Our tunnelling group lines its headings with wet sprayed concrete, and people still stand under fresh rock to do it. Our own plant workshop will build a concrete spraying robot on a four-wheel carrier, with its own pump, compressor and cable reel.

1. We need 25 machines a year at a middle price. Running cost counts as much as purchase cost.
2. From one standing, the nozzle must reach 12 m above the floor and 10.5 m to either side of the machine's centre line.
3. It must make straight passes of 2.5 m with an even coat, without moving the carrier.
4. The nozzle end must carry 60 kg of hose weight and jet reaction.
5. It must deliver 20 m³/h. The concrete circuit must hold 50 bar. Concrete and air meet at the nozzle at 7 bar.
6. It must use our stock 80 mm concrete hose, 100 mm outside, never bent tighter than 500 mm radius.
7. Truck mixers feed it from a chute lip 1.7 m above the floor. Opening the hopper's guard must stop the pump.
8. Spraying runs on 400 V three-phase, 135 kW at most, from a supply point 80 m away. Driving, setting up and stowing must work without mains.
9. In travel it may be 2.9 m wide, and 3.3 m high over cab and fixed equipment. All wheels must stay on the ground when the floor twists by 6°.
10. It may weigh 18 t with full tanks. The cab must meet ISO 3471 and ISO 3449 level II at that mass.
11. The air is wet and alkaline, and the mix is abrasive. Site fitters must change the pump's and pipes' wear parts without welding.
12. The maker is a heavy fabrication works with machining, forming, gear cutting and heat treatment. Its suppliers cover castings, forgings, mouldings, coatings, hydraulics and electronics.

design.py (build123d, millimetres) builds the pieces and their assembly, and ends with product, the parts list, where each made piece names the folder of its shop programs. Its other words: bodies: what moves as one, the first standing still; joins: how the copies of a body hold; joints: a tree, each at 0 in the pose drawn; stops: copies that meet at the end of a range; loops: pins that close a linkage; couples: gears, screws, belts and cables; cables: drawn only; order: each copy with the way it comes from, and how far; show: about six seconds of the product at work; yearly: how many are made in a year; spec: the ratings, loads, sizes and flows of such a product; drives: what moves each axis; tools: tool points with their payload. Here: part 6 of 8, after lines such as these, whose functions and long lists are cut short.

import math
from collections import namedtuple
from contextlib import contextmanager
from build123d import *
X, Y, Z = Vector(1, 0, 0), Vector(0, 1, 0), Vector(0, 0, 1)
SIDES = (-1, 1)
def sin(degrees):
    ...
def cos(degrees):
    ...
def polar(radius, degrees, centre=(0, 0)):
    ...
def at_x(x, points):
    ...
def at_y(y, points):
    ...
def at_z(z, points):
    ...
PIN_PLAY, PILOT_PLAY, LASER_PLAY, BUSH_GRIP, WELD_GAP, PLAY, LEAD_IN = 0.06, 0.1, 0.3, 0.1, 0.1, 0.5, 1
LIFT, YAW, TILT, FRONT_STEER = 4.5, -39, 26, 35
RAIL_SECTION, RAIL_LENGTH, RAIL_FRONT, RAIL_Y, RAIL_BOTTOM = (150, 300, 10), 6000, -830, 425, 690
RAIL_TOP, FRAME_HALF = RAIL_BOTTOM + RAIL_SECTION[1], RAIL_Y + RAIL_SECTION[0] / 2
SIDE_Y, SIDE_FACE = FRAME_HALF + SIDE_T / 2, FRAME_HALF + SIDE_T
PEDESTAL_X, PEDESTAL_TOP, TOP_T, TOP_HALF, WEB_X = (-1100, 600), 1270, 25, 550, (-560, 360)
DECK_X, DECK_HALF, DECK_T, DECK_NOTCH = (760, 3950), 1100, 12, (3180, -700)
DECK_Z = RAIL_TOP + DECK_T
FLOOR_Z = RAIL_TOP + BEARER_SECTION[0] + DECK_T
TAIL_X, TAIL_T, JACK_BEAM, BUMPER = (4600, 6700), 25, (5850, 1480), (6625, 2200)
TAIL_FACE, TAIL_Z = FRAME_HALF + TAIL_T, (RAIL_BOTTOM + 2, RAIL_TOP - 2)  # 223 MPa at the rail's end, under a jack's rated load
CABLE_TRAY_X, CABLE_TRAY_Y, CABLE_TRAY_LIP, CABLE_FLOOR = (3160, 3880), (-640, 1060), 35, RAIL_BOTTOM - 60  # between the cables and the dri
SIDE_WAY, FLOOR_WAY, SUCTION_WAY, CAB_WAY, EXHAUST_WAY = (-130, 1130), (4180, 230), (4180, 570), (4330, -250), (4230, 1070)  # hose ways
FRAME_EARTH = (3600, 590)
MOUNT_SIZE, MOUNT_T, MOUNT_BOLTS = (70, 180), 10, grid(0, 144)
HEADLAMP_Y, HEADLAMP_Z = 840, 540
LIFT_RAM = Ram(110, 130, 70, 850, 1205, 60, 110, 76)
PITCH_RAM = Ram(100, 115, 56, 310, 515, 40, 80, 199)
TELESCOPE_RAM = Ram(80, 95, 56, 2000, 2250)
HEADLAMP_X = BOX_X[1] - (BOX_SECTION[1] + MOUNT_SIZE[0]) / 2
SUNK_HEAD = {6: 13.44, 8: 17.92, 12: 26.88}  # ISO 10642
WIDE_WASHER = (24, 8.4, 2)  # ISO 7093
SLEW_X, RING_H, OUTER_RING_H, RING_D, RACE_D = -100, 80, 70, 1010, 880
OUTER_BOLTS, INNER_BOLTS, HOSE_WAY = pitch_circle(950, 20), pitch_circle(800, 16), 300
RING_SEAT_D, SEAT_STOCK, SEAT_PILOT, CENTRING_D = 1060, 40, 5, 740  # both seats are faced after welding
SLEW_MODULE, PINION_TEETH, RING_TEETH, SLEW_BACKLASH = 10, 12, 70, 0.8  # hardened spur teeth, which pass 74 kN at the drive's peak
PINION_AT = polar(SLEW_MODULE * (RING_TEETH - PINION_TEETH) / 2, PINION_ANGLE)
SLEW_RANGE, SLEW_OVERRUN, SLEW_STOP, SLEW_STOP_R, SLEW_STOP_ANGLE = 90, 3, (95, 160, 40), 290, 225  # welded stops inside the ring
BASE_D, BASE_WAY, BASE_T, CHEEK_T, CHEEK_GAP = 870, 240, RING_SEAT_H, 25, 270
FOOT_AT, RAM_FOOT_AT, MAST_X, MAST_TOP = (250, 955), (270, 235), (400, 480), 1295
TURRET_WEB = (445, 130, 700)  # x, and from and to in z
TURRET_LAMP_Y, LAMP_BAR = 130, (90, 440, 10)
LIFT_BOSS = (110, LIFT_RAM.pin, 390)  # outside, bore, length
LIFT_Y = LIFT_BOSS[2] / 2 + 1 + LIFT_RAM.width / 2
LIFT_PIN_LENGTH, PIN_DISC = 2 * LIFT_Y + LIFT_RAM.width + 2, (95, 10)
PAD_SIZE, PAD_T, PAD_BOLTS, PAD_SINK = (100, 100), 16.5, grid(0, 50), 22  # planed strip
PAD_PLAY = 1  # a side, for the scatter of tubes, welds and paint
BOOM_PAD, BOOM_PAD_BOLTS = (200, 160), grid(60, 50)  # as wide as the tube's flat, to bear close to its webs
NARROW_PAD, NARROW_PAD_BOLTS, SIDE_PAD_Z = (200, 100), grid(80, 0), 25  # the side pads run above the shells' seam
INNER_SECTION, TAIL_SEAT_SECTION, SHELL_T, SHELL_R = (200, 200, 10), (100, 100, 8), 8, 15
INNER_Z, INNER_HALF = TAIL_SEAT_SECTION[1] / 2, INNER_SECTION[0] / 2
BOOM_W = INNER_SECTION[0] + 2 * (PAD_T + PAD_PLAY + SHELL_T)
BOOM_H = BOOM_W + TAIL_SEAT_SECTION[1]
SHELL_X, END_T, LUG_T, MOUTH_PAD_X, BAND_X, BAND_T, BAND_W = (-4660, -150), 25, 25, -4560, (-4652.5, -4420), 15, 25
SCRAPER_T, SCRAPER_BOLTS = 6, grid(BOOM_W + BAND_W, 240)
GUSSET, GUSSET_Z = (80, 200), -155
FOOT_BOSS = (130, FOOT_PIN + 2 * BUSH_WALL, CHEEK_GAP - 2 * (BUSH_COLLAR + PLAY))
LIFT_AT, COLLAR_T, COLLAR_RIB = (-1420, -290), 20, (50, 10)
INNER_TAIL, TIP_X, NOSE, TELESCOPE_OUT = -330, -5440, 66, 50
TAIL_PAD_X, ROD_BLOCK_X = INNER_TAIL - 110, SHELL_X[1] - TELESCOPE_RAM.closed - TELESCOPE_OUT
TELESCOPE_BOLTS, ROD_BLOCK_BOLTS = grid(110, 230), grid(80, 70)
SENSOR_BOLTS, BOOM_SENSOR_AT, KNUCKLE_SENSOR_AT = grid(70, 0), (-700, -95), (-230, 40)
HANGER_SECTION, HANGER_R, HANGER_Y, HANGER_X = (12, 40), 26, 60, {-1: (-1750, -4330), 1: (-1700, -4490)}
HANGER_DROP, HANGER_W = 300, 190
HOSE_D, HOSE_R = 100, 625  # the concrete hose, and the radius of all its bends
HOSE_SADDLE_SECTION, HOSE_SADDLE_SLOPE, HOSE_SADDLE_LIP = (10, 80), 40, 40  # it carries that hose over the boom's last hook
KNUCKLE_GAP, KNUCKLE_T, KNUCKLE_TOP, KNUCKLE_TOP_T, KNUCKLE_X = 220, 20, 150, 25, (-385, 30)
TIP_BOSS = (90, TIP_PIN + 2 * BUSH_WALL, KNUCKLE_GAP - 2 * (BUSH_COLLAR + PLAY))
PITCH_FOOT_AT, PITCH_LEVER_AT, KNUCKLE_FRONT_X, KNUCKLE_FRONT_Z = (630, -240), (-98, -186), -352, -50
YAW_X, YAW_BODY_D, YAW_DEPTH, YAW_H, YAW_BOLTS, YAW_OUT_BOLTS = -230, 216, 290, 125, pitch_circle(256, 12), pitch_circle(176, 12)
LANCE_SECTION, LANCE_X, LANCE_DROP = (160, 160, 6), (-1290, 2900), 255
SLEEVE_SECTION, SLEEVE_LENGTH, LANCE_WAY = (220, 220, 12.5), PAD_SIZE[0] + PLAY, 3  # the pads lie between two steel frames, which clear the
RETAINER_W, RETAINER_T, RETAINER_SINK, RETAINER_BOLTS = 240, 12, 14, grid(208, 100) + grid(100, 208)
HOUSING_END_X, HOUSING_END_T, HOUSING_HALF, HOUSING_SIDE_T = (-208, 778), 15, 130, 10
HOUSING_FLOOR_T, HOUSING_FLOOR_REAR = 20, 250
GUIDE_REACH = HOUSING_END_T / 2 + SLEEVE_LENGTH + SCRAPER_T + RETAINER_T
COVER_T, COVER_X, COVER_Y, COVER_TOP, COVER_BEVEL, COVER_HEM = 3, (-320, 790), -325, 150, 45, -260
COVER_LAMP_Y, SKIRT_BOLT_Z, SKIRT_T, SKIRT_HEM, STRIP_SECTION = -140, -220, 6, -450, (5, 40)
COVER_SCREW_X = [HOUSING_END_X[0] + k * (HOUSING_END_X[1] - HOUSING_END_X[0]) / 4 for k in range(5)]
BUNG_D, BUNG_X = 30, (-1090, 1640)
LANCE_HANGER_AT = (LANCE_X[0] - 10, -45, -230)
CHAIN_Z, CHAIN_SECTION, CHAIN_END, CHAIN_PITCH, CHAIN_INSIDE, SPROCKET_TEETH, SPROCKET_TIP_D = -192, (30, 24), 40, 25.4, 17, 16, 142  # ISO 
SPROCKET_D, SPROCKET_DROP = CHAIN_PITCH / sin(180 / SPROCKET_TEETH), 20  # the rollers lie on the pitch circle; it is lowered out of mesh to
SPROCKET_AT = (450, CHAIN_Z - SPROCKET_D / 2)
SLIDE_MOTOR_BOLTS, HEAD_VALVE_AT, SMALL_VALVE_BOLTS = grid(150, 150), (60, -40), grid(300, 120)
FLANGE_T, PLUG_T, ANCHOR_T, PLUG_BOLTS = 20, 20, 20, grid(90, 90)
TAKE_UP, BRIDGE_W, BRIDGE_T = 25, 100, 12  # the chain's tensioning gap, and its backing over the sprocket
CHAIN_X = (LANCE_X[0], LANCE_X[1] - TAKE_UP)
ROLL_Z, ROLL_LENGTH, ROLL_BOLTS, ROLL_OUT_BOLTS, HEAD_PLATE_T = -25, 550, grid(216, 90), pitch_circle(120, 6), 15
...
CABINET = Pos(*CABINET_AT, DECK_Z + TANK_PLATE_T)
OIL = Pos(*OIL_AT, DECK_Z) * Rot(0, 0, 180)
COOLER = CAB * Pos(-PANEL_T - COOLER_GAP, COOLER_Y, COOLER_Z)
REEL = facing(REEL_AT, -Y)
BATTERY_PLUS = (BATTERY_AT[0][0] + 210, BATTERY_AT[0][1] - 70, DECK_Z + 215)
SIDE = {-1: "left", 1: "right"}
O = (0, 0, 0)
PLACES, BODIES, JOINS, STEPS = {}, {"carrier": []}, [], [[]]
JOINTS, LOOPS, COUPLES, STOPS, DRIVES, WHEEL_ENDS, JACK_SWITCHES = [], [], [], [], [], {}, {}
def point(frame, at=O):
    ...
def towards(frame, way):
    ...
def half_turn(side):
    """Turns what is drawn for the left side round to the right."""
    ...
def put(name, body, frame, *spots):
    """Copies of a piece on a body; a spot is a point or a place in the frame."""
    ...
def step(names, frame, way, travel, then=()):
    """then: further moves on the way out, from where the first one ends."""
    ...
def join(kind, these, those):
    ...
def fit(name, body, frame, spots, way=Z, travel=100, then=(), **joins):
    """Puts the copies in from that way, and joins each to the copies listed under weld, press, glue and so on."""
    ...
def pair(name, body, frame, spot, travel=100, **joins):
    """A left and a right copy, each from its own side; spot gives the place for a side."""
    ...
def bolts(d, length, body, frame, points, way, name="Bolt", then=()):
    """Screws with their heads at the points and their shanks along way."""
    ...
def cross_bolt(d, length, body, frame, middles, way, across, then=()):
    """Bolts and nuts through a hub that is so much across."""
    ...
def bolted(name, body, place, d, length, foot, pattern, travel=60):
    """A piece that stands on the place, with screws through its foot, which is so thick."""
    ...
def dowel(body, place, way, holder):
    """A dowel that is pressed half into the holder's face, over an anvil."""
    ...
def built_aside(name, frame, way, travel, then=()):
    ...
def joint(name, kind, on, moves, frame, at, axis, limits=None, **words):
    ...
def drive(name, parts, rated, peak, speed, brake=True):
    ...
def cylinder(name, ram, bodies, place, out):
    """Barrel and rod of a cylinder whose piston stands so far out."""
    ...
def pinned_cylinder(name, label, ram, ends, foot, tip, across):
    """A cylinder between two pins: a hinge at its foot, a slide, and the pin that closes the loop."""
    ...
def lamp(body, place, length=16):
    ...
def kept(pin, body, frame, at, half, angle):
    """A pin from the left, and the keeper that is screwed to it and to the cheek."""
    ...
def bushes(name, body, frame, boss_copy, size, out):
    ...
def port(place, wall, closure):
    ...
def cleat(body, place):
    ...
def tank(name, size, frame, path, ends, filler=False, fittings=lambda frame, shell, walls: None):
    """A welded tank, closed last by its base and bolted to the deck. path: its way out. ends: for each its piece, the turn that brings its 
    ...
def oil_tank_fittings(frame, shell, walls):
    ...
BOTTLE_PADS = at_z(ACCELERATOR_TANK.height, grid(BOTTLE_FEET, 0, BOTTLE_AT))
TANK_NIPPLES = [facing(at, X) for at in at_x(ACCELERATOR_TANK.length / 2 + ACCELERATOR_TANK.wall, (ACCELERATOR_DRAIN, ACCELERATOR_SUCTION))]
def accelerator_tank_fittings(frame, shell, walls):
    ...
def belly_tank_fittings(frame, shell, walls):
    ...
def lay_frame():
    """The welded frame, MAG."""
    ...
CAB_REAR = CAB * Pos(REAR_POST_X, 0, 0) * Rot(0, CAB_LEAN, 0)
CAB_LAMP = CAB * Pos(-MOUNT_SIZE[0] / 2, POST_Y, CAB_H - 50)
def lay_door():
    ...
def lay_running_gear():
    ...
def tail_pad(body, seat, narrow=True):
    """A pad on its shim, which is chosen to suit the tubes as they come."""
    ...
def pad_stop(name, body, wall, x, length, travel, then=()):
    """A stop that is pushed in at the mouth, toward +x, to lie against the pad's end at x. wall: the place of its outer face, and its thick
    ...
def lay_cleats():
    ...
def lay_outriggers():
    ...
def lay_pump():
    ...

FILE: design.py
def lay_concrete_line():
    c, xs = "carrier", (*PIPE_X, ELBOW_X - REDUCER_LENGTH)
    ends, pipes = [Pos(x, PIPE_Y, PIPE_Z) for x in xs], []
    for k, (name, way) in enumerate((("Concrete pipe", -X), ("Rear pipe", X))):
        with built_aside(name.lower(), WORLD, way, xs[1] - xs[0] + 50):
            pipes.append(fit(name, c, ends[k], [O]))
            for end in (ends[k], ends[k + 1] * Rot(0, 0, 180)):
                fit("Pipe collar", c, end, [facing(O, X)], -X, 30, weld=pipes[k])
    for x in SADDLE_X:
        wall = Pos(x, SIDE_FACE, PIPE_Z)
        fit("Tail saddle block" if x > TAIL_X[0] else "Saddle block", c, wall, [(0, SADDLE_BLOCK[2], 0)], Z, 150, [Y * 150])
        fit("Pipe saddle", c, wall, [(0, SADDLE_BLOCK[2], 0)], Y, 100, clamp=pipes[x > xs[1]])
        bolts(10, 70, c, wall, at_y(SADDLE_BLOCK[2] + 8, SADDLE_BOLTS), -Y)
    fit("Hose end", c, ends[0], [facing(O, -X)], -X, 50)
    fit("Reducer", c, WORLD, [facing((ELBOW_X, PIPE_Y, PIPE_Z), -X)], X, REDUCER_LENGTH)
    quarter = Pos(ELBOW_SPAN.length / 2, ELBOW_SPAN.length / 2, 0) * Rot(0, 0, 90)
    first = Location(Plane((ELBOW_X, 0, PUMP_Z + SWING_Z), x_dir=X, z_dir=X.cross(ELBOW_SPAN)))
    turns = [first, first * quarter, first * quarter * quarter]
    for start in turns[:2]:
        fit("Elbow", c, WORLD, [start], X, 450)  # uncoupled for the sponge ball
    for name, collar, places, clear in (("Coupling half", COLLAR[0], ends, [-X * 30, Y * 900]), ("Wide coupling half", WIDE_COLLAR, turns, [])):
        for end in places:
            fit(name, c, end, [O], Z, collar / 2 + 18, clear)
            fit(name, c, end, [Rot(180, 0, 0)], -Z, collar / 2 + 18, clear)
            cross_bolt(10, 55, c, end, at_z(0, coupling_bolts(collar)), Z, COUPLING_LUGS, then=[Z * 60, *clear])


def lay_cabinet():
    c, (w, depth, h) = "carrier", CABINET_SIZE
    with built_aside("cabinet", WORLD, Z, 100):
        base = fit("Cabinet base", c, CABINET, [(0, 0, -TANK_PLATE_T)])
        shell = fit("Cabinet shell", c, CABINET, [O], weld=base)
        rim = fit("Cabinet frame", c, CABINET, [(0, depth + CABINET_FRAME[1] / 2, h / 2)], Y, weld=shell + base)
        fit("Cabinet top", c, CABINET, [(0, 0, h)], weld=shell)
        for cable_d, d in GLAND_THREAD.items():
            spots = [(x, y) for x, y, size in GLANDS.values() if size == cable_d]
            fit(f"Cable gland {cable_d}", c, CABINET, [facing(p, -Z) for p in at_z(-TANK_PLATE_T, spots)], -Z, 30)
            fit(f"Gland nut M{d}", c, CABINET, at_z(0, spots), Z, 80, [Y * depth])
        for name, spots in DEVICES.items():
            fit(name, c, CABINET, at_y(CABINET_T, spots), Y, depth + 10)
            bolts(5, 10, c, CABINET, at_y(CABINET_T + 5, [(x + u, z + v) for x, z in spots for u, v in device_bolts(name)]), -Y)
        wall = CABINET * facing((BOARD_AT[0], CABINET_T, BOARD_AT[1]), Y) * Rot(0, 0, 180)
        fit("Board spacer", c, wall, at_z(0, BOARD_BOLTS), Z, depth + 10)
        fit("Output board", c, wall, [(0, 0, SPACER[1])], Z, depth + 10)
        bolts(3, 14, c, wall, at_z(SPACER[1] + BOARD_T, BOARD_BOLTS), -Z, "Board screw")
        cross_bolt(8, 20, c, CABINET, at_y(CABINET_T / 2, [CABINET_EARTH]), Y, CABINET_T)
        for name, at in (("Stop button", STOP_AT), ("Main switch", SWITCH_AT)):
            fit(name, c, CABINET, [facing((-w / 2, *at), -X)], -X, 70)
            fit("Panel nut", c, CABINET, [facing((CABINET_T - w / 2, *at), X)], X, 70, [Y * 120])
        face, screws = depth + CABINET_FRAME[1], [(u, h / 2 + v) for u, v in DOOR_BOLTS]
        fit("Door seal", c, CABINET, [(0, face + DOOR_SEAL_T / 2, h / 2)], Y, glue=rim)
        fit("Door spacer", c, CABINET, [facing(p, Y) for p in at_y(face, screws)], Y, 20)
        with built_aside("cabinet door", CABINET, Y, 80):
            fit("Cabinet door", c, CABINET, [(0, DOOR_INSIDE + CABINET_DOOR_T / 2, h / 2)])
            fit("Isolator handle", c, CABINET, [facing(p, Y) for p in at_y(DOOR_INSIDE + CABINET_DOOR_T, DEVICES["Main breaker"])], Y, 30)
            fit("Panel nut", c, CABINET, [facing(p, -Y) for p in at_y(DOOR_INSIDE, DEVICES["Main breaker"])], -Y, 30)
            cross_bolt(8, 16, c, CABINET, at_y(DOOR_INSIDE + CABINET_DOOR_T / 2, [DOOR_EARTH]), -Y, CABINET_DOOR_T)
        bolts(6, 16, c, CABINET, at_y(DOOR_INSIDE + CABINET_DOOR_T, screws), -Y)
    bolts(10, 16, c, CABINET, at_z(0, CABINET_FEET), -Z)
    cross_bolt(10, 30, c, WORLD, at_z(DECK_Z - DECK_T / 2, [FRAME_EARTH]), Z, DECK_T)


def lay_belly_tanks():
    """Water in front and fuel behind; each neck rises beyond the deck's edge."""
    c, (reach, _, rise) = "carrier", NECK_PATH[-1]
    for s, at, label, outlet in zip(SIDES, BELLY_AT, ("water", "fuel"), ("Hose union", "Fuel union")):
        ends = (("end", Location(), outlet), ("face", Location(), None))
        tank("Belly tank", BELLY_TANK, Pos(*at, RAIL_TOP) * Rot(180, 0, -90 * s), [Z * 400], ends[::-s], fittings=belly_tank_fittings)
        neck = Pos(*at, NECK_Z) * half_turn(-s) * Pos(BELLY_TANK.width / 2 + PORT_H + UNION_FACE, 0, 0)
        with built_aside(f"{label} filler", neck, X, reach):
            tube = fit("Filler neck", c, neck, [O])
            fit("Suction union", c, neck, [facing((-CAP_THREAD - UNION_FACE, 0, 0), X)], -X, 30, weld=tube)
            port(neck * Pos(reach, 0, rise), tube, "Filler cap")


def lay_equipment():
    c, (_, w, h, wall), low, low_across = "carrier", ACCELERATOR_TANK, Rot(180, 0, 0), Rot(0, 180, 0)
    lay_belly_tanks()
    tank("Oil tank", OIL_TANK, OIL, [Z * 100], (("end", low_across, "Suction union"), ("front", low, "Drain cap")), True, oil_tank_fittings)
    accelerator = Pos(*ACCELERATOR_AT, DECK_Z)
    tank("Accelerator tank", ACCELERATOR_TANK, accelerator, [-X * 45, Z * 250], (("front", Location(), None), ("end", Location(), None)), True, accelerator_tank_fittings)
    for nipple, turn in zip(TANK_NIPPLES, (-90, 0)):  # the drain points down, the suction to the dosing pump
        fit("Ball valve", c, accelerator * Pos(0, 0, TANK_PLATE_T) * nipple * Rot(0, 0, turn), [(0, 0, NIPPLE_LENGTH - NIPPLE_THREAD)], Z, 30)
    manway = accelerator * Pos(*MANWAY_AT, TANK_PLATE_T + h + MANWAY_RING[1])
    fit("Manway gasket", c, manway, [O])
    bolted("Manway lid", c, manway * Pos(0, 0, GASKET_GAP), 6, 12, wall, MANWAY_BOLTS)
    fit("Sign plate", c, accelerator, [(SIGN_AT[0], -(w + SIGN_SIZE[2]) / 2, SIGN_AT[1])], -Y, 150, glue=["Accelerator tank shell-1"])
    fit("Fire bottle", c, accelerator, [(*BOTTLE_AT, TANK_PLATE_T + h + MOUNT_T)])
    bolts(8, 16, c, accelerator, [(x, y + v, TANK_PLATE_T + z + MOUNT_T + BOTTLE_FOOT_T) for x, y, z in BOTTLE_PADS for _, v in MOUNT_BOLTS], -Z)
    standing = [*[(name, (*at, DECK_Z), pattern) for name, (at, pattern) in DECK_UNITS.items()], *[("Battery", (*at, DECK_Z), BATTERY_BOLTS) for at in BATTERY_AT],
                ("Diesel", (*DIESEL_AT, FLOOR_Z), DIESEL_BOLTS)]
    for name, at, pattern in standing:
        fit(name, c, WORLD, [at], Z, 1200)
        bolts(10, 25, c, Pos(at), at_z(SKID_T, pattern), -Z)
    fit("Battery fuse", c, WORLD, [BATTERY_PLUS], clamp=["Battery-1"])
    lay_cabinet()
    compressor = Pos(*COMPRESSOR_AT, DECK_Z)
    with built_aside("tarpaulin", WORLD, Z, 1200):
        sheet = fit("Tarpaulin", c, compressor, [O])
        fit("Tarpaulin front", c, compressor, [(-(TARP_LENGTH + TARP_T) / 2, 0, 0)], -X, sew=sheet)
    for s in SIDES:
        bolts(10, 25, c, compressor, at_y(s * (COMPRESSOR_SIZE[1] / 2 + TARP_T), TARP_BOLTS), Y * -s)
    engine, side = Pos(*DIESEL_AT, FLOOR_Z), HOOD_SIZE[1] / 2
    with built_aside("hood", WORLD, Z, 900):
        hood = fit("Hood", c, engine, [O])
        fit("Weld nut", c, engine, [facing(p, -Y) for p in at_y(side, HATCH_BOLTS)], -Y, 20, [-Z * HOOD_SIZE[2]], weld=hood)
        for s in SIDES:
            fit("Hood end", c, engine, [(s * (HOOD_SIZE[0] + HOOD_T) / 2, 0, 0)], X * s, weld=hood)
    bolts(8, 16, c, engine, at_z(HOOD_T, HOOD_BOLTS), -Z)
    fit("Hood hatch", c, engine, [(0, side + 1.5 * HOOD_T, 0)], Y)
    fit("Hand knob", c, engine, [facing(p, Y) for p in at_y(side + 2 * HOOD_T, HATCH_BOLTS)], Y, 20)
    bolted("Valve bank", c, facing((VALVE_BANK_AT[0], -SIDE_FACE, VALVE_BANK_AT[1]), -Y), 10, 25, 10, VALVE_BANK_BOLTS)
    bracket = Pos(PEDESTAL_X[0], *EXTINGUISHER_AT) * Rot(EXTINGUISHER_LEAN, 0, 0)
    fit("Extinguisher", c, bracket, [O], -X)
    bolts(8, 20, c, bracket, at_x(-6, EXTINGUISHER_BOLTS), X)
    for s in SIDES:
        lamp(c, Pos(HEADLAMP_X, s * HEADLAMP_Y, HEADLAMP_Z + MOUNT_T))


def lay_pedal(name, doorway):
    place = CAB * Pos(*PEDALS[name])
    fit(name, "carrier", place, [O], Z, BRAKE_VALVE_H + 10, doorway)
    bolts(8, 20, "carrier", place, at_z(8, PEDAL_BOLTS), -Z, then=[Z * 170, *doorway])


def lay_cab_fittings():
    """What stands inside goes in through the doorway."""
    c, glass, pane_z, doorway = "carrier", GLASS_T / 2, (POST_H + WAIST_Z) / 2 + 12, [-Y * (CAB_W + 300)]
    fit("Side pane", c, CAB, [(0, CAB_W / 2 - glass, 0)], -Y, CAB_W + 300, glue=["Cab wall-1"])
    fit("Screen", c, CAB, [(-glass, 0, pane_z)], -X, 60, glue=["Front post-1", "Front post-2"])
    fit("Screen", c, CAB_REAR, [(POST / 2 + glass, 0, pane_z)], X, 60, glue=["Rear post-1", "Rear post-2"])
    fit("Cooler post", c, COOLER, at_x(0, COOLER_BOLTS), -X)
    fit("Oil cooler", c, COOLER, [O], -X)
    bolts(8, 120, c, COOLER, at_x(COOLER_GAP + PANEL_T, COOLER_BOLTS), -X, then=[X * (POST + 20), *doorway])
    with built_aside("grille", COOLER, -X, 120):
        grille = fit("Grille", c, COOLER, [(-COOLER_SIZE[0], 0, 0)])
        fit("Grille cap", c, COOLER, [(-COOLER_SIZE[0] / 2 - 10, 0, GRILLE_Z[1])], weld=grille)
    bolts(8, 20, c, COOLER, at_x(-COOLER_SIZE[0] - GRILLE_T, GRILLE_BOLTS), X)
    lay_pedal("Travel pedal", doorway)
    fit("Remote control", c, CAB, [(0, *REMOTE_AT)], X, 120, doorway)
    bolts(6, 16, c, CAB * Pos(0, *REMOTE_AT), at_x(-PANEL_T, REMOTE_BOLTS), X)
    for name, x, pattern in (("Driver seat", DRIVER_X, DRIVER_BOLTS), ("Steering column", COLUMN_X, COLUMN_BOLTS)):
        fit(name, c, CAB, [(x, 0, 0)], Z, 20, doorway)
        bolts(10, 25, c, CAB * Pos(x, 0, 0), at_z(10, pattern), -Z, then=doorway)
    lay_pedal("Brake pedal", doorway)
    lamp(c, CAB_LAMP * Pos(0, 0, MOUNT_T))
    beacon = CAB * Pos(*BEACON_AT, CAB_H + ROOF_T)
    fit("Beacon", c, beacon, [O])
    bolts(6, 12, c, beacon, at_z(6, BEACON_BOLTS), -Z)

def lay_reel():
    r, foot, outer = "reel", REEL * Pos(0, 0, -REEL_DRIVE_LENGTH), INNER_DISC_T + DRUM_LENGTH
    parts = step(put("Reel drive", "carrier", foot, O) + put("Reel shaft", r, foot, O), REEL, Z, 100)
    bolts(16, 40, "carrier", foot, at_z(-REEL_PLATE_T, REEL_DRIVE_BOLTS), Z)
    with built_aside(r, REEL, Z, 320):
        discs = fit("Inner reel disc", r, REEL, [O])
        drum = fit("Reel drum", r, REEL, [(0, 0, INNER_DISC_T)], weld=discs)
        discs += fit("Outer reel disc", r, REEL, [(0, 0, outer)], weld=drum)
        for s, z, disc_copy in zip(SIDES, (-SPOKE_SECTION[1] / 2, outer + DISC_T + SPOKE_SECTION[1] / 2), discs):
            with built_aside(f"{SIDE[-s]} spoked ring", REEL, Z * s, 60):
                ring = fit("Reel ring", r, REEL, [(0, 0, z)])
                for k in range(SPOKES):
                    fit("Reel spoke", r, REEL * Rot(0, 0, 360 * (k + 0.5) / SPOKES), [(SPOKE_FROM, 0, z)], -X, 20, [Z * s * 60], weld=ring + [disc_copy])
        bolted("Drum switch", r, REEL * facing((*DRUM_SWITCH_AT, 0), -Z), 6, 12, 6, SWITCH_BOLTS)
        fit("Edge guard", r, REEL, [(0, 0, INNER_DISC_T)], -Vector(polar(1, sum(DRUM_WAY_ANGLE) / 2)), 150, [Z * 420])
        for radius in REEL_CLEAT_R:
            cleat(r, REEL * Pos(-radius, 0, INNER_DISC_T))
    bolts(12, 35, r, REEL, at_z(INNER_DISC_T, REEL_BOLTS), -Z)
    STEPS[-1].append({"put": put("Cable coil", r, REEL, (0, 0, INNER_DISC_T)), "in_place": "wound"})
    fit("Reel cover", r, REEL, [(0, 0, outer + DISC_T)])
    bolts(8, 16, r, REEL, at_z(outer + DISC_T + HOOD_T, REEL_COVER_BOLTS), -Z)
    joint(r, "hinge", "carrier", r, REEL, O, Z)
    drive(r, parts, 800, 1200, 120)


def lift_pin(body, place):
    fit("Lift pin", body, place, [(0, 0, LIFT_PIN_LENGTH / 2)], Z, LIFT_PIN_LENGTH)
    cross_bolt(12, 130, body, place, [O], X, LIFT_BOSS[0])


LIFT_PINS = {"turret": TURRET * facing((RAM_FOOT_AT[0], 0, RAM_FOOT_AT[1]), -Y), "boom": BOOM * facing((LIFT_AT[0], 0, LIFT_AT[1]), -Y)}


def lay_turret():
    t = "turret"
    rings = step(put("Outer ring", "carrier", RING, O) + put("Inner ring", t, RING, O), RING, Z, 100)
    bolts(20, 100, "carrier", RING, at_z(OUTER_RING_H, OUTER_BOLTS), -Z, "Ring bolt")
    with built_aside(t, TURRET, Z, 100):
        base = fit("Turret base", t, TURRET, [(0, 0, -BASE_T)])
        cheeks = fit("Turret cheek", t, TURRET, [(0, s * (CHEEK_GAP + CHEEK_T) / 2, 0) for s in SIDES], weld=base)
        fit("Slew stop", t, TURRET, [Rot(0, 0, SLEW_STOP_ANGLE) * Pos(SLEW_STOP_R, 0, -SEAT_STOCK - SLEW_STOP[0] / 2) * Rot(0, 90, 0)], -Z, weld=base)
        fit("Lift boss", t, LIFT_PINS[t], [O], Z, LIFT_BOSS[2], weld=cheeks)
        fit("Turret web", t, TURRET, [(TURRET_WEB[0], 0, sum(TURRET_WEB[1:]) / 2)], X, weld=cheeks)
        fit("Lamp bar", t, TURRET, [(sum(MAST_X) / 2, 0, MAST_TOP)], weld=cheeks)
        angle_sensor(t, TURRET_SENSOR)  # the lift angle is the boom's reading less this one, on any slope
    bolts(20, 70, t, TURRET, at_z(0, INNER_BOLTS), -Z, "Ring bolt")
    lift_pin(t, LIFT_PINS[t])
    joint("slew", "hinge", "carrier", t, RING, O, Z, (-SLEW_RANGE, SLEW_RANGE))
    joint("slew pinion", "hinge", "carrier", "slew pinion", RING, (*PINION_AT, 0), Z)
    COUPLES.append({"follows": "slew pinion", "drive": "slew", "ratio": RING_TEETH / PINION_TEETH, "between": ["Slew pinion-1", rings[1]]})
    drive("slew", ["Slew motor-1", "Slew pinion-1"], 20000, 26000, 5)


def lay_inner_boom():
    """Gives the two parts of the telescope cylinder."""
    i, tail = "inner boom", BOOM * Pos(TAIL_PAD_X, 0, INNER_Z)
    tube = fit("Inner boom", i, INNER, [O])
    tip = fit("Tip boss", i, INNER, [facing(O, -Y) * Rot(0, 0, 180)], -Y, 230, weld=tube)
    pair("Pitch lug", i, INNER, lambda s: (PITCH_FOOT_AT[0], s * (INNER_HALF + KNUCKLE_T / 2), PITCH_FOOT_AT[1]), weld=tube)
    fit("Tail seat", i, tail, [(0, 0, -INNER_HALF - TAIL_SEAT_SECTION[1] / 2)], -Z, weld=tube)
    bushes("Tip bush", i, INNER, tip, TIP_BOSS, -X)
    ram = BOOM * Location(Plane((SHELL_X[1], 0, INNER_Z), x_dir=-Y, z_dir=-X))
    parts = step(cylinder("Telescope", TELESCOPE_RAM, ("boom", i), ram, TELESCOPE_OUT), BOOM, X, TELESCOPE_RAM.closed)
    bolts(16, 40, i, BOOM, at_z(INNER_Z + INNER_HALF, [(ROD_BLOCK_X + u, v) for u, v in ROD_BLOCK_BOLTS]), -Z)
    tail_pad(i, tail * Pos(0, 0, INNER_HALF), narrow=False)
    tail_pad(i, tail * facing((0, 0, -INNER_HALF - TAIL_SEAT_SECTION[1]), -Z), narrow=False)
    for s in SIDES:
        tail_pad(i, tail * facing((0, s * INNER_HALF, SIDE_PAD_Z), Y * s))
    return parts


def slide_pads(body, frame, half, wall, angles, way, length):
    """Pads round a tube that is twice half across, located by screws from outside the wall."""
    for angle in angles:
        seat = frame * Rot(angle, 0, 0) * Pos(0, 0, -half - PAD_PLAY - PAD_T)
        fit("Slide pad", body, seat, [O], way, 150)
        bolts(6, length, body, seat, at_z(-wall, PAD_BOLTS), Z)


def lay_boom():
    b, mouth = "boom", BOOM * Pos(MOUTH_PAD_X, 0, INNER_Z)
    with built_aside(b, BOOM, -X, 500):
        shells = fit("Lower boom shell", b, BOOM, [(SHELL_X[0], 0, 0)])
        shells += fit("Upper boom shell", b, BOOM, [(SHELL_X[0], 0, 0)], weld=shells)
        bands = []
        for x in BAND_X[::-1]:
            bands.append(fit("Mouth band", b, BOOM, [(x, 0, 0)], (Z - Y).normalized(), 300, weld=shells))
            fit("Mouth band", b, BOOM * Rot(180, 0, 0), [(x, 0, 0)], (Z - Y).normalized(), 300, weld=shells + bands[-1])
        fit("Band gusset", b, BOOM, [(BAND_X[1], -BOOM_W / 2 - BAND_W, GUSSET_Z)], -Y, weld=bands[0])
        end = fit("Boom end", b, BOOM, [(SHELL_X[1] + END_T / 2, 0, 0)], X, weld=shells)
        lugs = pair("Foot lug", b, BOOM, lambda s: (0, s * (BOOM_W - LUG_T) / 2, 0), weld=end)
        foot = fit("Foot boss", b, BOOM, [facing(O, -Y)], -Y, 280, weld=lugs)
        collars = pair("Collar plate", b, BOOM, lambda s: (LIFT_AT[0], s * (BOOM_W + COLLAR_T) / 2, LIFT_AT[1]), weld=shells)
        for s, collar in zip(SIDES, collars):
            fit("Collar rib", b, BOOM, [(LIFT_AT[0], s * (BOOM_W / 2 + COLLAR_T + COLLAR_RIB[0] / 2), LIFT_AT[1])], Y * s, weld=[collar])
        fit("Lift boss", b, LIFT_PINS[b], [O], Z, LIFT_BOSS[2], weld=collars)
        hooks = fit("Hose hanger", b, BOOM, [Pos(x, s * HANGER_Y, -BOOM_H / 2) * half_turn(s) for s in SIDES for x in HANGER_X[s]], -Z, weld=shells[:1])
        fit("Hose saddle", b, HOSE_SADDLE, [O], Z, 130, [Y * 300], weld=hooks[-1:])
        bushes("Foot bush", b, BOOM, foot, FOOT_BOSS, X)
        lift_pin(b, LIFT_PINS[b])
        with built_aside("inner boom", BOOM, -X, -SHELL_X[0]):
            parts = lay_inner_boom()
        bolts(16, 45, b, BOOM, at_x(SHELL_X[1] + END_T, TELESCOPE_BOLTS), -X)
        walls = [(mouth * Rot(90 * k, 0, 0) * Pos(0, 0, BOOM_W / 2), PAD_SIZE[0]) for k in (-1, 0, 1)] + [(BOOM * facing((MOUTH_PAD_X, 0, -BOOM_H / 2), -Z), BOOM_PAD[0])]
        for face, pad in walls:
            pad_stop("Pad stop", b, (face, SHELL_T), pad - PAD_SIZE[0] / 2, 20, pad + 100)
        slide_pads(b, mouth, INNER_HALF, SHELL_T, (90, 180, 270), -X, 20)
        fit("Mouth block", b, BOOM, [(MOUTH_PAD_X, 0, SHELL_T - BOOM_H / 2)], -X, 260)
        bolts(6, 20, b, BOOM, at_z(-BOOM_H / 2, [(MOUTH_PAD_X + u, v) for u, v in PAD_BOLTS]), Z)
        for face, _ in walls:
            pad_stop("Pad stop", b, (face, SHELL_T), -PAD_SIZE[0] / 2, 20, 60)
        pair("Scraper half", b, BOOM, lambda s: Pos(SHELL_X[0] - SCRAPER_T / 2, 0, 0) * half_turn(-s), 120)
        fit("Wide washer", b, BOOM, [facing(p, -X) for p in at_x(SHELL_X[0] - SCRAPER_T, SCRAPER_BOLTS)], -X, 20)
        bolts(8, 20, b, BOOM, at_x(SHELL_X[0] - SCRAPER_T - WIDE_WASHER[2], SCRAPER_BOLTS), X)
        angle_sensor(b, BOOM * facing((BOOM_SENSOR_AT[0], -BOOM_W / 2, BOOM_SENSOR_AT[1]), -Y))
    kept("Foot pin", "turret", TURRET, FOOT_AT, CHEEK_GAP / 2 + CHEEK_T, -90)
    for s in SIDES:
        rams = pinned_cylinder("Lift", f"{SIDE[s]} lift", LIFT_RAM, ("turret", b), *[point(place, (0, 0, -s * LIFT_Y)) for place in LIFT_PINS.values()], Y)
        step(rams, WORLD, Y * s, 100)
        for body, place in LIFT_PINS.items():
            fit("Pin disc", body, place, [facing((0, 0, -s * LIFT_PIN_LENGTH / 2), Z * -s)], Z * -s, 30)
            bolts(16, 40, body, place, [(0, 0, -s * (LIFT_PIN_LENGTH / 2 + PIN_DISC[1]))], Z * s)
        lamp("turret", TURRET * Pos(sum(MAST_X) / 2, s * TURRET_LAMP_Y, MAST_TOP + LAMP_BAR[2]))
    joint("lift", "hinge", "turret", b, BOOM, O, Y, (-23 - LIFT, 58 - LIFT))
    joint("telescope", "slide", b, "inner boom", BOOM, (0, 0, INNER_Z), -X, (-TELESCOPE_OUT, TELESCOPE_RAM.stroke - TELESCOPE_OUT))
    drive("lift", rams, 115000, 230000, 4)
    drive("telescope", parts, 46000, 90000, 150)  # pull and push at 180 bar


def angle_sensor(body, place):
    fit("Angle sensor", body, place, [O], Z, 30)
    bolts(6, 16, body, place, at_z(8, SENSOR_BOLTS), -Z)


def lay_knuckle():
    k, half = "knuckle", KNUCKLE_GAP / 2 + KNUCKLE_T
    with built_aside(k, KNUCKLE, -X, 250):
        top = fit("Knuckle top", k, YAW_FOOT, [(0, 0, -KNUCKLE_TOP_T)])
        cheeks = fit("Knuckle cheek", k, KNUCKLE, [(0, s * (KNUCKLE_GAP + KNUCKLE_T) / 2, 0) for s in SIDES], -Z, weld=top)
        front = fit("Knuckle front", k, KNUCKLE, [(KNUCKLE_FRONT_X, 0, (KNUCKLE_TOP + KNUCKLE_FRONT_Z) / 2)], -X, weld=cheeks + top)
        fit("Hose hanger", k, KNUCKLE, [(KNUCKLE_FRONT_X - 10, -HANGER_Y, KNUCKLE_FRONT_Z)], -Z, weld=front)
    kept("Tip pin", k, KNUCKLE, (0, 0), half, 180)
    parts = pinned_cylinder("Pitch", "pitch", PITCH_RAM, ("inner boom", k), point(INNER, at_y(0, [PITCH_FOOT_AT])[0]), point(KNUCKLE, at_y(0, [PITCH_LEVER_AT])[0]), Y)
    step(parts, KNUCKLE, -Z, 150)
    kept("Pitch pin", "inner boom", INNER, PITCH_FOOT_AT, INNER_HALF + KNUCKLE_T, 90)
    kept("Pitch pin", k, KNUCKLE, PITCH_LEVER_AT, half, 90)
    angle_sensor(k, KNUCKLE * facing((KNUCKLE_SENSOR_AT[0], half, KNUCKLE_SENSOR_AT[1]), Y))
    # With the lance's tail over the boom, the controller's collision model narrows this range, from the sensors of pitch, yaw and slide.
    joint("pitch", "hinge", "inner boom", k, KNUCKLE, O, Y, (-60 + LIFT, 30 + LIFT))
    drive("pitch", parts, 15000, 28000, 6)
    parts = step(put("Yaw housing", k, YAW_FOOT, O) + put("Yaw shaft", "housing", YAW_FOOT, Rot(0, 0, YAW)), KNUCKLE, Z, 250)
    bolts(16, 45, k, YAW_FOOT, at_z(25, YAW_BOLTS), -Z)
    joint("yaw", "hinge", k, "housing", YAW_FOOT, O, Z, (-90 - YAW, 90 - YAW))
    drive("yaw", parts, 9400, 11000, 8)  # at 180 and 210 bar; the lance, right out and laid over, asks 8600


def lay_lance():
    h, n, (front, rear), near = "housing", "lance", LANCE_X, -HOUSING_HALF - HOUSING_SIDE_T
    guides = [LANCE * Pos(x + s * (HOUSING_END_T + SLEEVE_LENGTH) / 2, 0, 0) * half_turn(-s) for s, x in zip(SIDES, HOUSING_END_X)]
    shoe = LANCE * Pos(SPROCKET_AT[0], 0, CHAIN_Z + CHAIN_SECTION[1] / 2 + PLAY)
    with built_aside(h, LANCE, Z, 100):
        floor = fit("Housing floor", h, LANCE, [(0, 0, -LANCE_DROP)])
        sides = [fit(name, h, LANCE, [(0, s * (HOUSING_HALF + HOUSING_SIDE_T / 2), 0)], Y * s, weld=floor)[0] for s, name in zip(SIDES, ("Motor side", "Housing side"))]
        fit("Chain bridge", h, shoe, [(0, 0, PAD_T)], Z, 330, weld=sides)
        for s, x, guide in zip(SIDES, HOUSING_END_X, guides):
            end = fit("Housing end", h, LANCE, [(x, 0, 0)], X * s, weld=sides + floor * (s < 0))
            fit("Guide sleeve", h, guide, [O], X, 60, weld=end)
        dowel(h, LANCE * Pos(*dowel_at(YAW_OUT_BOLTS), -LANCE_DROP), -Z, floor)
    bolts(16, 40, h, LANCE, at_z(HOUSING_FLOOR_T - LANCE_DROP, YAW_OUT_BOLTS), -Z)
    retainers, face = [], SLEEVE_LENGTH / 2 + SCRAPER_T + RETAINER_T
    for guide in guides:
        slide_pads(h, guide, LANCE_SECTION[0] / 2, SLEEVE_SECTION[2], (0, 90, 180, 270), X, 25)
        fit("Lance scraper", h, guide * Pos((SLEEVE_LENGTH + SCRAPER_T) / 2, 0, 0), [O, Rot(180, 0, 0)], X, 30)
        retainers += fit("Pad retainer", h, guide, [(face, 0, 0)], X, 30)
        bolts(6, 30, h, guide, at_x(face - (RETAINER_SINK - SUNK_HEAD[6]) / 2, RETAINER_BOLTS), -X, "Sunk screw")
    with built_aside(n, LANCE, -X, rear - HOUSING_END_X[0] + GUIDE_REACH + 30):
        beam = fit("Lance beam", n, LANCE, [(front, 0, 0)])
        flange = fit("Lance flange", n, LANCE, [(front - FLANGE_T / 2, 0, 0)], -X, weld=beam)
        fit("Lance plug", n, LANCE, [(rear - PLUG_T / 2, 0, 0)], X, 30, weld=beam)
        fit("Hose hanger", n, LANCE, [LANCE_HANGER_AT], -Z, weld=flange)
        fit("Lance bung", n, LANCE, [facing((x, PLAY - LANCE_SECTION[0] / 2, 0), -Y) for x in BUNG_X], -Y, 20, press=beam)
    chain = fit("Slide chain", n, LANCE, [(0, 0, CHAIN_Z)], X, rear - front + 20)
    fit("Slide pad", h, shoe, [O], Y, 70, [-Z * 300])  # keeps the chain on the sprocket
    bolts(6, 25, h, shoe, at_z(PAD_T + BRIDGE_T, PAD_BOLTS), -Z, then=[X * 100, Y * 70, -Z * 350])
    fit("Nut M16", n, LANCE, [facing((CHAIN_X[1], 0, CHAIN_Z), X)], X, 30)  # locks the tensioning bolt
    anchor = fit("Chain anchor", n, LANCE, [(rear + ANCHOR_T / 2, 0, 0)], X, 30)
    bolts(12, 35, n, LANCE, at_x(rear + ANCHOR_T, PLUG_BOLTS), -X)
    bolts(16, 70, n, LANCE, [(rear + ANCHOR_T, 0, CHAIN_Z)], -X)
    bolts(16, 50, n, LANCE, [(front - FLANGE_T, 0, CHAIN_Z)], X)
    motor = LANCE * facing((SPROCKET_AT[0], near, SPROCKET_AT[1]), Y)
    parts = step(put("Slide motor", h, motor, O) + put("Slide sprocket", "slide sprocket", motor, O), LANCE, -Z, SPROCKET_DROP, [-Y * 200])
    bolts(10, 25, h, motor, at_z(-15, SLIDE_MOTOR_BOLTS), Z)
    valve = LANCE * facing((HEAD_VALVE_AT[0], near, HEAD_VALVE_AT[1]), -Y)
    fit("Small valve bank", h, valve, [O], Z, 200)
    bolts(10, 25, h, valve, at_z(10, SMALL_VALVE_BOLTS), -Z)
    fit("Housing cover", h, LANCE, [O], Z, 430)
    bolts(5, 10, h, LANCE, at_z(COVER_TOP + COVER_T, cover_screws()), -Z)
    bolts(8, 20, h, LANCE, at_z(COVER_TOP + COVER_T, [(HOUSING_END_X[0], COVER_LAMP_Y + v) for _, v in MOUNT_BOLTS]), -Z)
    lamp(h, LANCE * Pos(HOUSING_END_X[1], COVER_LAMP_Y, COVER_TOP + COVER_T), 25)
    skirt_face = COVER_Y - COVER_T - SKIRT_T
    fit("Skirt", h, LANCE, [(0, skirt_face + SKIRT_T / 2, 0)], -Y)
    fit("Skirt strip", h, LANCE, [(0, skirt_face - STRIP_SECTION[0] / 2, SKIRT_BOLT_Z)], -Y)
    bolts(8, 25, h, LANCE, [(x, skirt_face - STRIP_SECTION[0], SKIRT_BOLT_Z) for x in COVER_SCREW_X], Y)
    fit("Nut M8", h, LANCE, [facing((x, COVER_Y, SKIRT_BOLT_Z), Y) for x in COVER_SCREW_X[1:-1]], Y, 20, [-Z * 100])
    ends = (front - HOUSING_END_X[0] + GUIDE_REACH, rear - HOUSING_END_X[1] - GUIDE_REACH)
    joint("lance slide", "slide", h, n, LANCE, O, -X, ends)
    STOPS.extend({"joint": "lance slide", "at": at, "between": copies} for at, copies in zip(ends, (flange + retainers[:1], anchor + retainers[1:])))
    joint("slide sprocket", "hinge", h, "slide sprocket", motor, O, -Z)
    COUPLES.append({"follows": "slide sprocket", "drive": "lance slide", "ratio": 360 / (SPROCKET_TEETH * CHAIN_PITCH), "between": parts[1:] + chain})
    drive("lance slide", parts, 12000, 15000, 400)


def lay_nozzle():
    n, under = "nozzle", -CARDAN_HALF - ROCKER_T
    rocker = fit("Rocker plate", n, ROCKER, [(0, 0, under)])
    guard = fit("Kink guard", n, ROCKER, [(NOZZLE_X, 0, under)], -Z, 160, weld=rocker)
    fit("Guard ring", n, ROCKER * Pos(NOZZLE_X, 0, under) * Pos(GUARD_PATH[-1]) * Rot(0, -GUARD_BEND, 0), [(0, 0, -GUARD_RING[1])], -Z, 40, weld=guard)
    rod = fit("Rocker rod", n, ROCKER, [facing((0, 0, under), -Z)], -Z, 20, [X * 100])
    step(put("Cardan yoke", "tilt bracket", HEAD, CARDAN_AT) + put("Cardan cross", "cardan cross", ROCKER, O) + put("Cardan yoke", n, ROCKER, Rot(180, 0, 90)), ROCKER, Z, 30)
    bolts(8, 45, n, ROCKER, at_z(under - ROD_FLANGE[1], CARDAN_BOLTS), Z)
    fit("Flanged hose end", n, NOZZLE, [(0, 0, SPLIT_RING[1])], Z, FERRULE_LENGTH + 10)
    pair("Half ring", n, NOZZLE, half_turn)
    fit("Nozzle seal", n, NOZZLE, [(0, 0, SPLIT_RING[1] + HOSE_FLANGE)], Z, 30)
    fit("Injector body", n, NOZZLE, [O], Z, 30)
    fit("Air ring", n, NOZZLE, [facing((0, 0, AIR_RING_TOP), -Z)], Z, INJECTOR_H)
    fit("Nozzle seal", n, NOZZLE, [(0, 0, AIR_RING_TOP)], Z, 30)
    fit("Nozzle tip", n, NOZZLE, [(0, 0, INJECTOR_H)], Z, 30)
    fit("Tip ring", n, NOZZLE, [(0, 0, INJECTOR_H)], Z, TIP_LENGTH)
    bolts(8, 140, n, NOZZLE, at_z(INJECTOR_H + TIP_RING_T, INJECTOR_BOLTS), -Z)
    pair("Air nipple", n, NOZZLE, lambda s: facing((0, s * INJECTOR_D / 2, AIR_PORT_Z), Y * s), 30)  # set in thread sealant
    return rod


def lay_head():
    r, t, e = "roll bracket", "tilt bracket", "eccentric"
    foot = ROLL * facing((ROLL_LENGTH, 0, 0), -X)
    parts = step(put("Roll housing", "lance", foot, O) + put("Roll shaft", r, foot, O), foot, Z, 50)
    bolts(12, 35, "lance", foot, at_z(20, ROLL_BOLTS), -Z)
    joint("roll", "hinge", "lance", r, ROLL, O, -X, (-180, 180))
    drive("roll", parts, 1000, 1300, 30)
    tilt_foot = facing((0, TILT_FOOT_Y, 0), -Y)
    with built_aside(r, ROLL, -X, 50):
        flange = fit("Roll plate", r, ROLL, [(-HEAD_PLATE_T / 2, 0, 0)])
        arm = fit("Roll arm", r, ROLL, [(TILT_X, TILT_FOOT_Y + HEAD_PLATE_T / 2, 0)], -X, weld=flange)
        dowel(r, foot * Pos(*dowel_at(ROLL_OUT_BOLTS), ROLL_LENGTH), -Z, flange)
        dowel(r, ROLL * Pos(TILT_X, 0, 0) * tilt_foot * Pos(*dowel_at(TILT_BOLTS)), Z, arm)
    bolts(10, 30, r, ROLL, at_x(-HEAD_PLATE_T, ROLL_OUT_BOLTS), X)
    parts = step(put("Tilt housing", r, ROLL * Pos(TILT_X, 0, 0), tilt_foot) + put("Tilt shaft", t, HEAD, tilt_foot), ROLL, -Y, 250)
    bolts(10, 30, r, ROLL * Pos(TILT_X, 0, 0), at_y(TILT_FOOT_Y + HEAD_PLATE_T, TILT_BOLTS), -Y)
    joint("tilt", "hinge", r, t, HEAD, O, Y, (-100 - TILT, 80 - TILT))
    drive("tilt", parts, 800, 1000, 30)
    with built_aside(t, HEAD, -Y, 50):
        back = fit("Tilt plate", t, HEAD, [(0, TILT_FACE + SHELF_T / 2, 0)])
        for name, z in (("Upper shelf", UPPER_SHELF_Z), ("Lower shelf", LOWER_SHELF_Z)):
            fit(name, t, HEAD, [(*CARDAN_AT[:2], z)], -Y, weld=back)
        dowel(t, HEAD * tilt_foot * Pos(*dowel_at(TILT_OUT_BOLTS), TILT_LENGTH), -Z, back)
    bolts(10, 25, t, HEAD, at_y(TILT_FACE, TILT_OUT_BOLTS), Y)
    with built_aside("nozzle", HEAD, -Y, 250):
        rod = lay_nozzle()
    bolts(8, 25, t, HEAD * Pos(*CARDAN_AT[:2], 0), at_z(UPPER_SHELF_Z + SHELF_T, CARDAN_BOLTS), -Z)
    motor = HEAD * Pos(*CARDAN_AT[:2], LOWER_SHELF_Z)
    ball = HEAD * Pos(CARDAN_AT) * Pos(-THROW, 0, -ROCKER_ARM * cos(CONE))
    top = ball * Pos(THROW, 0, BALL_SEAT_W / 2)
    with built_aside("circling drive", HEAD, Vector(-sin(CONE), 0, -cos(CONE)), BALL_W + 1, [-Z * 80]):
        parts = step(put("Circling motor", t, motor, O) + put("Circling shaft", e, motor, O), HEAD, Z, 50)
        fit("Key", e, top, [(0, -KEYWAY_R[0] - KEY[1] / 2, -ECCENTRIC_H)], Z, 40)
        crank = fit("Eccentric", e, top, [O], Z, 40)
        fit("Set screw", e, top, [facing((MOTOR_SHAFT_D / 2 + 25, 0, MOTOR_SHAFT_DEPTH / 2 - ECCENTRIC_H), X)], X, 30)
        seat = step(put("Ball seat", e, ball, O) + put("Ball", "nozzle", ROCKER, (0, 0, -ROCKER_ARM)), HEAD, Z, 30)
        join("press", seat[:1], crank)
        join("press", seat[1:], rod)
    bolts(8, 25, t, motor, at_z(-12, CIRCLING_BOLTS), Z)
    joint("circling", "hinge", t, e, motor, O, Z)
    joint("cardan along", "hinge", t, "cardan cross", ROCKER, O, Y)
    joint("cardan across", "hinge", "cardan cross", "nozzle", ROCKER, O, X)
    LOOPS.append({"between": ["nozzle", e], "at": point(ball), "axis": towards(HEAD, Z), "type": "ball"})
    drive("circling", parts, 50, 70, 360, False)


for lay in (lay_frame, lay_cleats, lay_running_gear, lay_outriggers, lay_pump, lay_concrete_line, lay_equipment, lay_cab_fittings, lay_door, lay_reel, lay_turret, lay_boom, lay_knuckle, lay_lance, lay_head):
    lay()


def placed(piece, name):
    return [place * piece for place in PLACES[name]]


# ---------------------------------------------------------------- hoses and cables

HOSE, SHEATH, BLUE_HOSE, MAINS_SHEATH, WEBBING, EARTH = "black rubber", "black plastic", "#2a5fd0 rubber", "#f0c010 rubber", "#55585e fabric", "green plastic"
BEND = 3.4  # bend radius in diameters
ARC_STEP = 20  # degrees between the points of the concrete hose's bends
TURN_DEPTH, TURN_WIDTH, TURN_PITCH, TURN_DROP = 1410, 1280, 165, 130  # that hose's turn at the boom's mouth, which ends under the hooks
OVER_LEADS = CABLE_FLOOR + 19  # where one cable crosses the control leads in the tray


def hung(body, frame, *points):
    """Points that a hose passes in a free curve."""
    return [(body, Vector(point(frame, p)), False) for p in points]


def laid(body, frame, *points):
    """Corners between straight runs."""
    return [(body, Vector(point(frame, p)), True) for p in points]


def on_carrier(*points):
    return laid("carrier", WORLD, *points)


def on_bearers(d, *spots):
    """Along the frame, tied to the hose bearers and the cable tray's lips."""
    return at_z(RAIL_BOTTOM + d / 2, spots)


def in_tray(d, *spots):
    """Across the frame, on the cable tray's floor."""
    return at_z(CABLE_FLOOR + d / 2, spots)


def beside(run, shift):
    """The same run for a neighbour in the bundle."""
    return [(body, at + Vector(shift), corner) for body, at, corner in run]


def lead_through(d, finish, rows):
    return {"d": d, "finish": finish, "through": [[body, [round(c, 1) for c in at], [round(c, 4) for c in way.normalized()]] for body, at, way in rows]}

def cable(d, finish, *runs):
    stops = [stop for run in runs for stop in run]
    legs = [b[1] - a[1] for a, b in zip(stops, stops[1:])]
    rows = [(*stops[0][:2], legs[0])]
    for k, ((body, at, corner), come, go) in enumerate(zip(stops[1:], legs, legs[1:])):
        if corner:
            room = min(come.length * (0.95 if k == 0 else 0.49), go.length * (0.95 if k == len(legs) - 2 else 0.49))
            reach = min(max(BEND * d * math.tan(math.radians(come.get_angle(go)) / 2), d), room)
            rows += [(body, at - come.normalized() * reach, come), (body, at + go.normalized() * reach, go)]
        else:
            rows.append((body, at, come.normalized() + go.normalized()))
    return lead_through(d, finish, [*rows, (*stops[-1][:2], legs[-1])])


def stiff_hose(d, radius, *runs):
    """Straight runs, and a true arc of that radius at each corner."""
    stops = [stop for run in runs for stop in run]
    legs = [(b[1] - a[1]).normalized() for a, b in zip(stops, stops[1:])]
    rows = [(*stops[0][:2], legs[0])]
    for (body, at, _), come, go in zip(stops[1:], legs, legs[1:]):
        turn, inward = come.get_angle(go), come.cross(go).cross(come).normalized()
        start, count = at - come * radius * sin(turn / 2) / cos(turn / 2), math.ceil(turn / ARC_STEP)
        for a in (turn * k / count for k in range(count + 1)):
            rows.append((body, start + (come * sin(a) + inward * (1 - cos(a))) * radius, come * cos(a) + inward * sin(a)))
    return lead_through(d, HOSE, [*rows, (*stops[-1][:2], legs[-1])])


def in_plane(y, *points):
    return at_y(y, points)


def concrete_line():
    """The loop ahead of the carrier is its slack for slew and lift, the turn under the boom's mouth that for telescope and lance; it runs freely over the saddle and through the straps."""
    guard = ROCKER * Pos(NOZZLE_X, 0, -CARDAN_HALF - ROCKER_T)
    knee, mouth = (Vector(p) for p in GUARD_PATH[1:])
    over = (-HOSE_R, HOSE_R * (1 + sin(HOSE_SADDLE_SLOPE)) / cos(HOSE_SADDLE_SLOPE))
    top, bottom, back = HOSE_R - TURN_DROP, HOSE_R - TURN_DEPTH, TURN_WIDTH - HOSE_R
    return [stiff_hose(HOSE_D, HOSE_R, on_carrier((PIPE_X[0] - HOSE_END_LENGTH, PIPE_Y, PIPE_Z), (-1710, PIPE_Y, PIPE_Z)), laid("turret", WORLD, (-3160, -520, 400)),
                       laid("boom", WORLD, (-2510, -850, 1670), (-1180, 120, 1900), (-2340, 810, 1260)),
                       laid("boom", HOSE_SADDLE, *in_plane(0, polar(2210, -HOSE_SADDLE_SLOPE, over), over, (-HOSE_R, bottom)), *in_plane(-TURN_PITCH, (back, bottom), (back, top))),
                       laid("inner boom", HOSE_SADDLE, (-550, -TURN_PITCH, top)), laid("housing", LANCE, (110, -30, -2420)),
                       laid("lance", LANCE, (-1090, -100, -1620), *in_plane(-230, (-1990, -2670), (-2670, -1790))),
                       laid("nozzle", guard, mouth + (mouth - knee).normalized() * 120, knee, (0, 0, ROCKER_T + SPLIT_RING[1] - FERRULE_LENGTH))),
            cable(16, WEBBING, hung("boom", WORLD, (-1582, 155, 2055), (-1670, 150, 1755))),
            cable(16, WEBBING, hung("inner boom", WORLD, (-4660, 110, 2543), (-4660, 10, 2255))),
            cable(16, WEBBING, hung("lance", LANCE, (-1300, -140, -534), (-1090, -130, -1000), (-1000, -105, -1770)))]


# The bundles hang from hook to hook; their deep loops are the slack for telescope and lance slide.
OVER_TURRET = hung("carrier", WORLD, (480, -340, 1540)) + hung("turret", WORLD, (470, -225, 1950), (350, -225, 2330))
ALONG_BOOM = hung("boom", WORLD, (0, -230, 2530), (-1100, -215, 2540), (-1400, -215, 2350), (-1632, -205, 2119), *in_plane(-215, (-2350, 1800), (-2970, 1720), (-3530, 1890), (-3920, 2170)), (-4204, -205, 2302))
BOOM_LOOP = (hung("boom", WORLD, *in_plane(-250, (-4400, 2100), (-4300, 1560), (-4420, 1190))) + hung("inner boom", WORLD, *in_plane(-270, (-4690, 1040), (-4930, 1140), (-5030, 1430), (-4920, 1850), (-4870, 2230)), (-5040, -250, 2470)))
TIP_LOOP = (hung("boom", WORLD, *in_plane(-165, (-4560, 2290), (-4770, 2020), (-4780, 1500), (-4910, 1180)))
            + hung("inner boom", WORLD, *in_plane(-165, (-5220, 1070), (-5480, 1240), (-5530, 1600), (-5430, 2000), (-5310, 2320))))
SLIM_RUN = hung("boom", WORLD, (-1000, -100, 1930), (-1400, -100, 2020), (-1632, -105, 2088), *in_plane(-105, (-2180, 2040), (-2760, 1935), (-3300, 1930), (-3640, 2030), (-3950, 2220), (-4204, 2300)))
SLIM_LOOP = (hung("boom", WORLD, *in_plane(-100, (-4330, 2160), (-4290, 1850), (-4310, 1350))) + hung("inner boom", WORLD, *in_plane(-100, (-4450, 1140), (-4600, 1210), (-4670, 1450), (-4610, 1910)), (-4550, -120, 2200)))
LANCE_LOOP = (hung("housing", LANCE, *in_plane(0, (-225, -1250), (-320, -1680), (-540, -1870))) + hung("lance", LANCE, *in_plane(0, (-790, -1810), (-980, -1560), (-1050, -1200), (-1080, -760))))
UNDER_HOUSING = hung("knuckle", LANCE, (-110, -290, -820)) + hung("housing", LANCE, (-250, -430, -560), (-310, -280, -420), (-330, -80, -530))
ACROSS_LANCE, ALONG_LANCE = Vector(towards(LANCE, Y)), Vector(towards(LANCE, X))
HEAD_LOOP = hung("lance", LANCE, *in_plane(-70, (-1500, -590), (-1660, -800), (-1850, -1010), (-2100, -1090), (-2330, -1030), (-2470, -830)))


def over_hook(y, d):
    return hung("lance", LANCE, Vector(LANCE_HANGER_AT) + Vector(0, y, d / 2 + 37 - HANGER_DROP))


def nozzle_lines():
    """Air from the compressor and accelerator from the dosing pump, side by side. They rise to a strap on the skirt's front bolt, so that their loop has the lance's whole stroke."""
    air = (beside(OVER_TURRET, (60, 0, 0)) + beside(ALONG_BOOM[:3], (0, -10, 60)) + beside(ALONG_BOOM[3:], (0, 50, 0)) + TIP_LOOP
           + hung("knuckle", WORLD, (-5440, -155, 2510), (-5621, -155, 2560)))
    loop = hung("housing", LANCE, (-320, -220, -990)) + beside(LANCE_LOOP, ACROSS_LANCE * -270) + over_hook(-142, 45)
    to_nipple = lambda s, ahead, out: laid("nozzle", NOZZLE, *at_z(AIR_PORT_Z, [(-ahead, s * out), (0, s * out), (0, s * (INJECTOR_D / 2 + 45))]))
    return [cable(45, HOSE, on_carrier((920, -300, 1150), (725, -300, 1150)), air, UNDER_HOUSING, loop, HEAD_LOOP, hung("roll bracket", LANCE, (-2500, -20, -470), (-2490, 40, -50)), to_nipple(1, 320, 300)),
            cable(25, HOSE, on_carrier((3300, -400, 1342), (3190, -400, 1342), (3190, 290, 1342), (780, 290, 1342), (700, -290, 1342)), beside(air, (0, -5, 40)),
                  beside(UNDER_HOUSING, ALONG_LANCE * -40), beside(loop, Z * 38), beside(HEAD_LOOP, ACROSS_LANCE * -36),
                  hung("roll bracket", LANCE, (-2480, -90, -470), (-2370, -100, -60), (-2260, -180, 230)), to_nipple(-1, 170, 220)),
            cable(16, WEBBING, hung("housing", LANCE, (COVER_SCREW_X[0], -348, SKIRT_BOLT_Z), (-295, -348, -420)))]


PORT_Y, REAR_PORT_Y = (9 - face - VALVE_PORT[1] for face in (SIDE_FACE, TAIL_FACE))
BANK_X = [VALVE_BANK_AT[0] + s * VALVE_PITCH * len(FRONT_VALVES) / 2 for s in SIDES]
REAR_BANK_X = [PUMP_VALVE_AT[0] + s * VALVE_PITCH * len(REAR_VALVES) / 2 for s in SIDES]


def bank_port(at, valves, function, up):
    """The side of a port of that function's section, where its hose leaves on a banjo fitting."""
    x = at[0] + VALVE_PITCH * (valves.index(function) - (len(valves) - 1) / 2)
    return x, at[1] + math.copysign(abs(up) + VALVE_PORT[0] / 2, up)


def front_valve(function, lane):
    """Up or down to the lane, close to the pedestal and clear of the steered and rocked tyre."""
    x, z = bank_port(VALVE_BANK_AT, FRONT_VALVES, function, math.copysign(35, lane - VALVE_BANK_AT[1]))
    return on_carrier((x, PORT_Y, z), (x, PORT_Y, lane))


def into_pedestal(function, lane, dx, dz, y):
    """On through the pedestal's side, so far from the middle of its hose way, as far as y."""
    x, z = SIDE_WAY[0] + dx, SIDE_WAY[1] + dz
    return front_valve(function, lane) + on_carrier((x, PORT_Y, lane), (x, PORT_Y, z), (x, y, z))


def up_the_ring(function, lane, dx, y):
    return into_pedestal(function, lane, dx, 0, y) + laid("turret", WORLD, (SIDE_WAY[0] + dx, y, 1600))
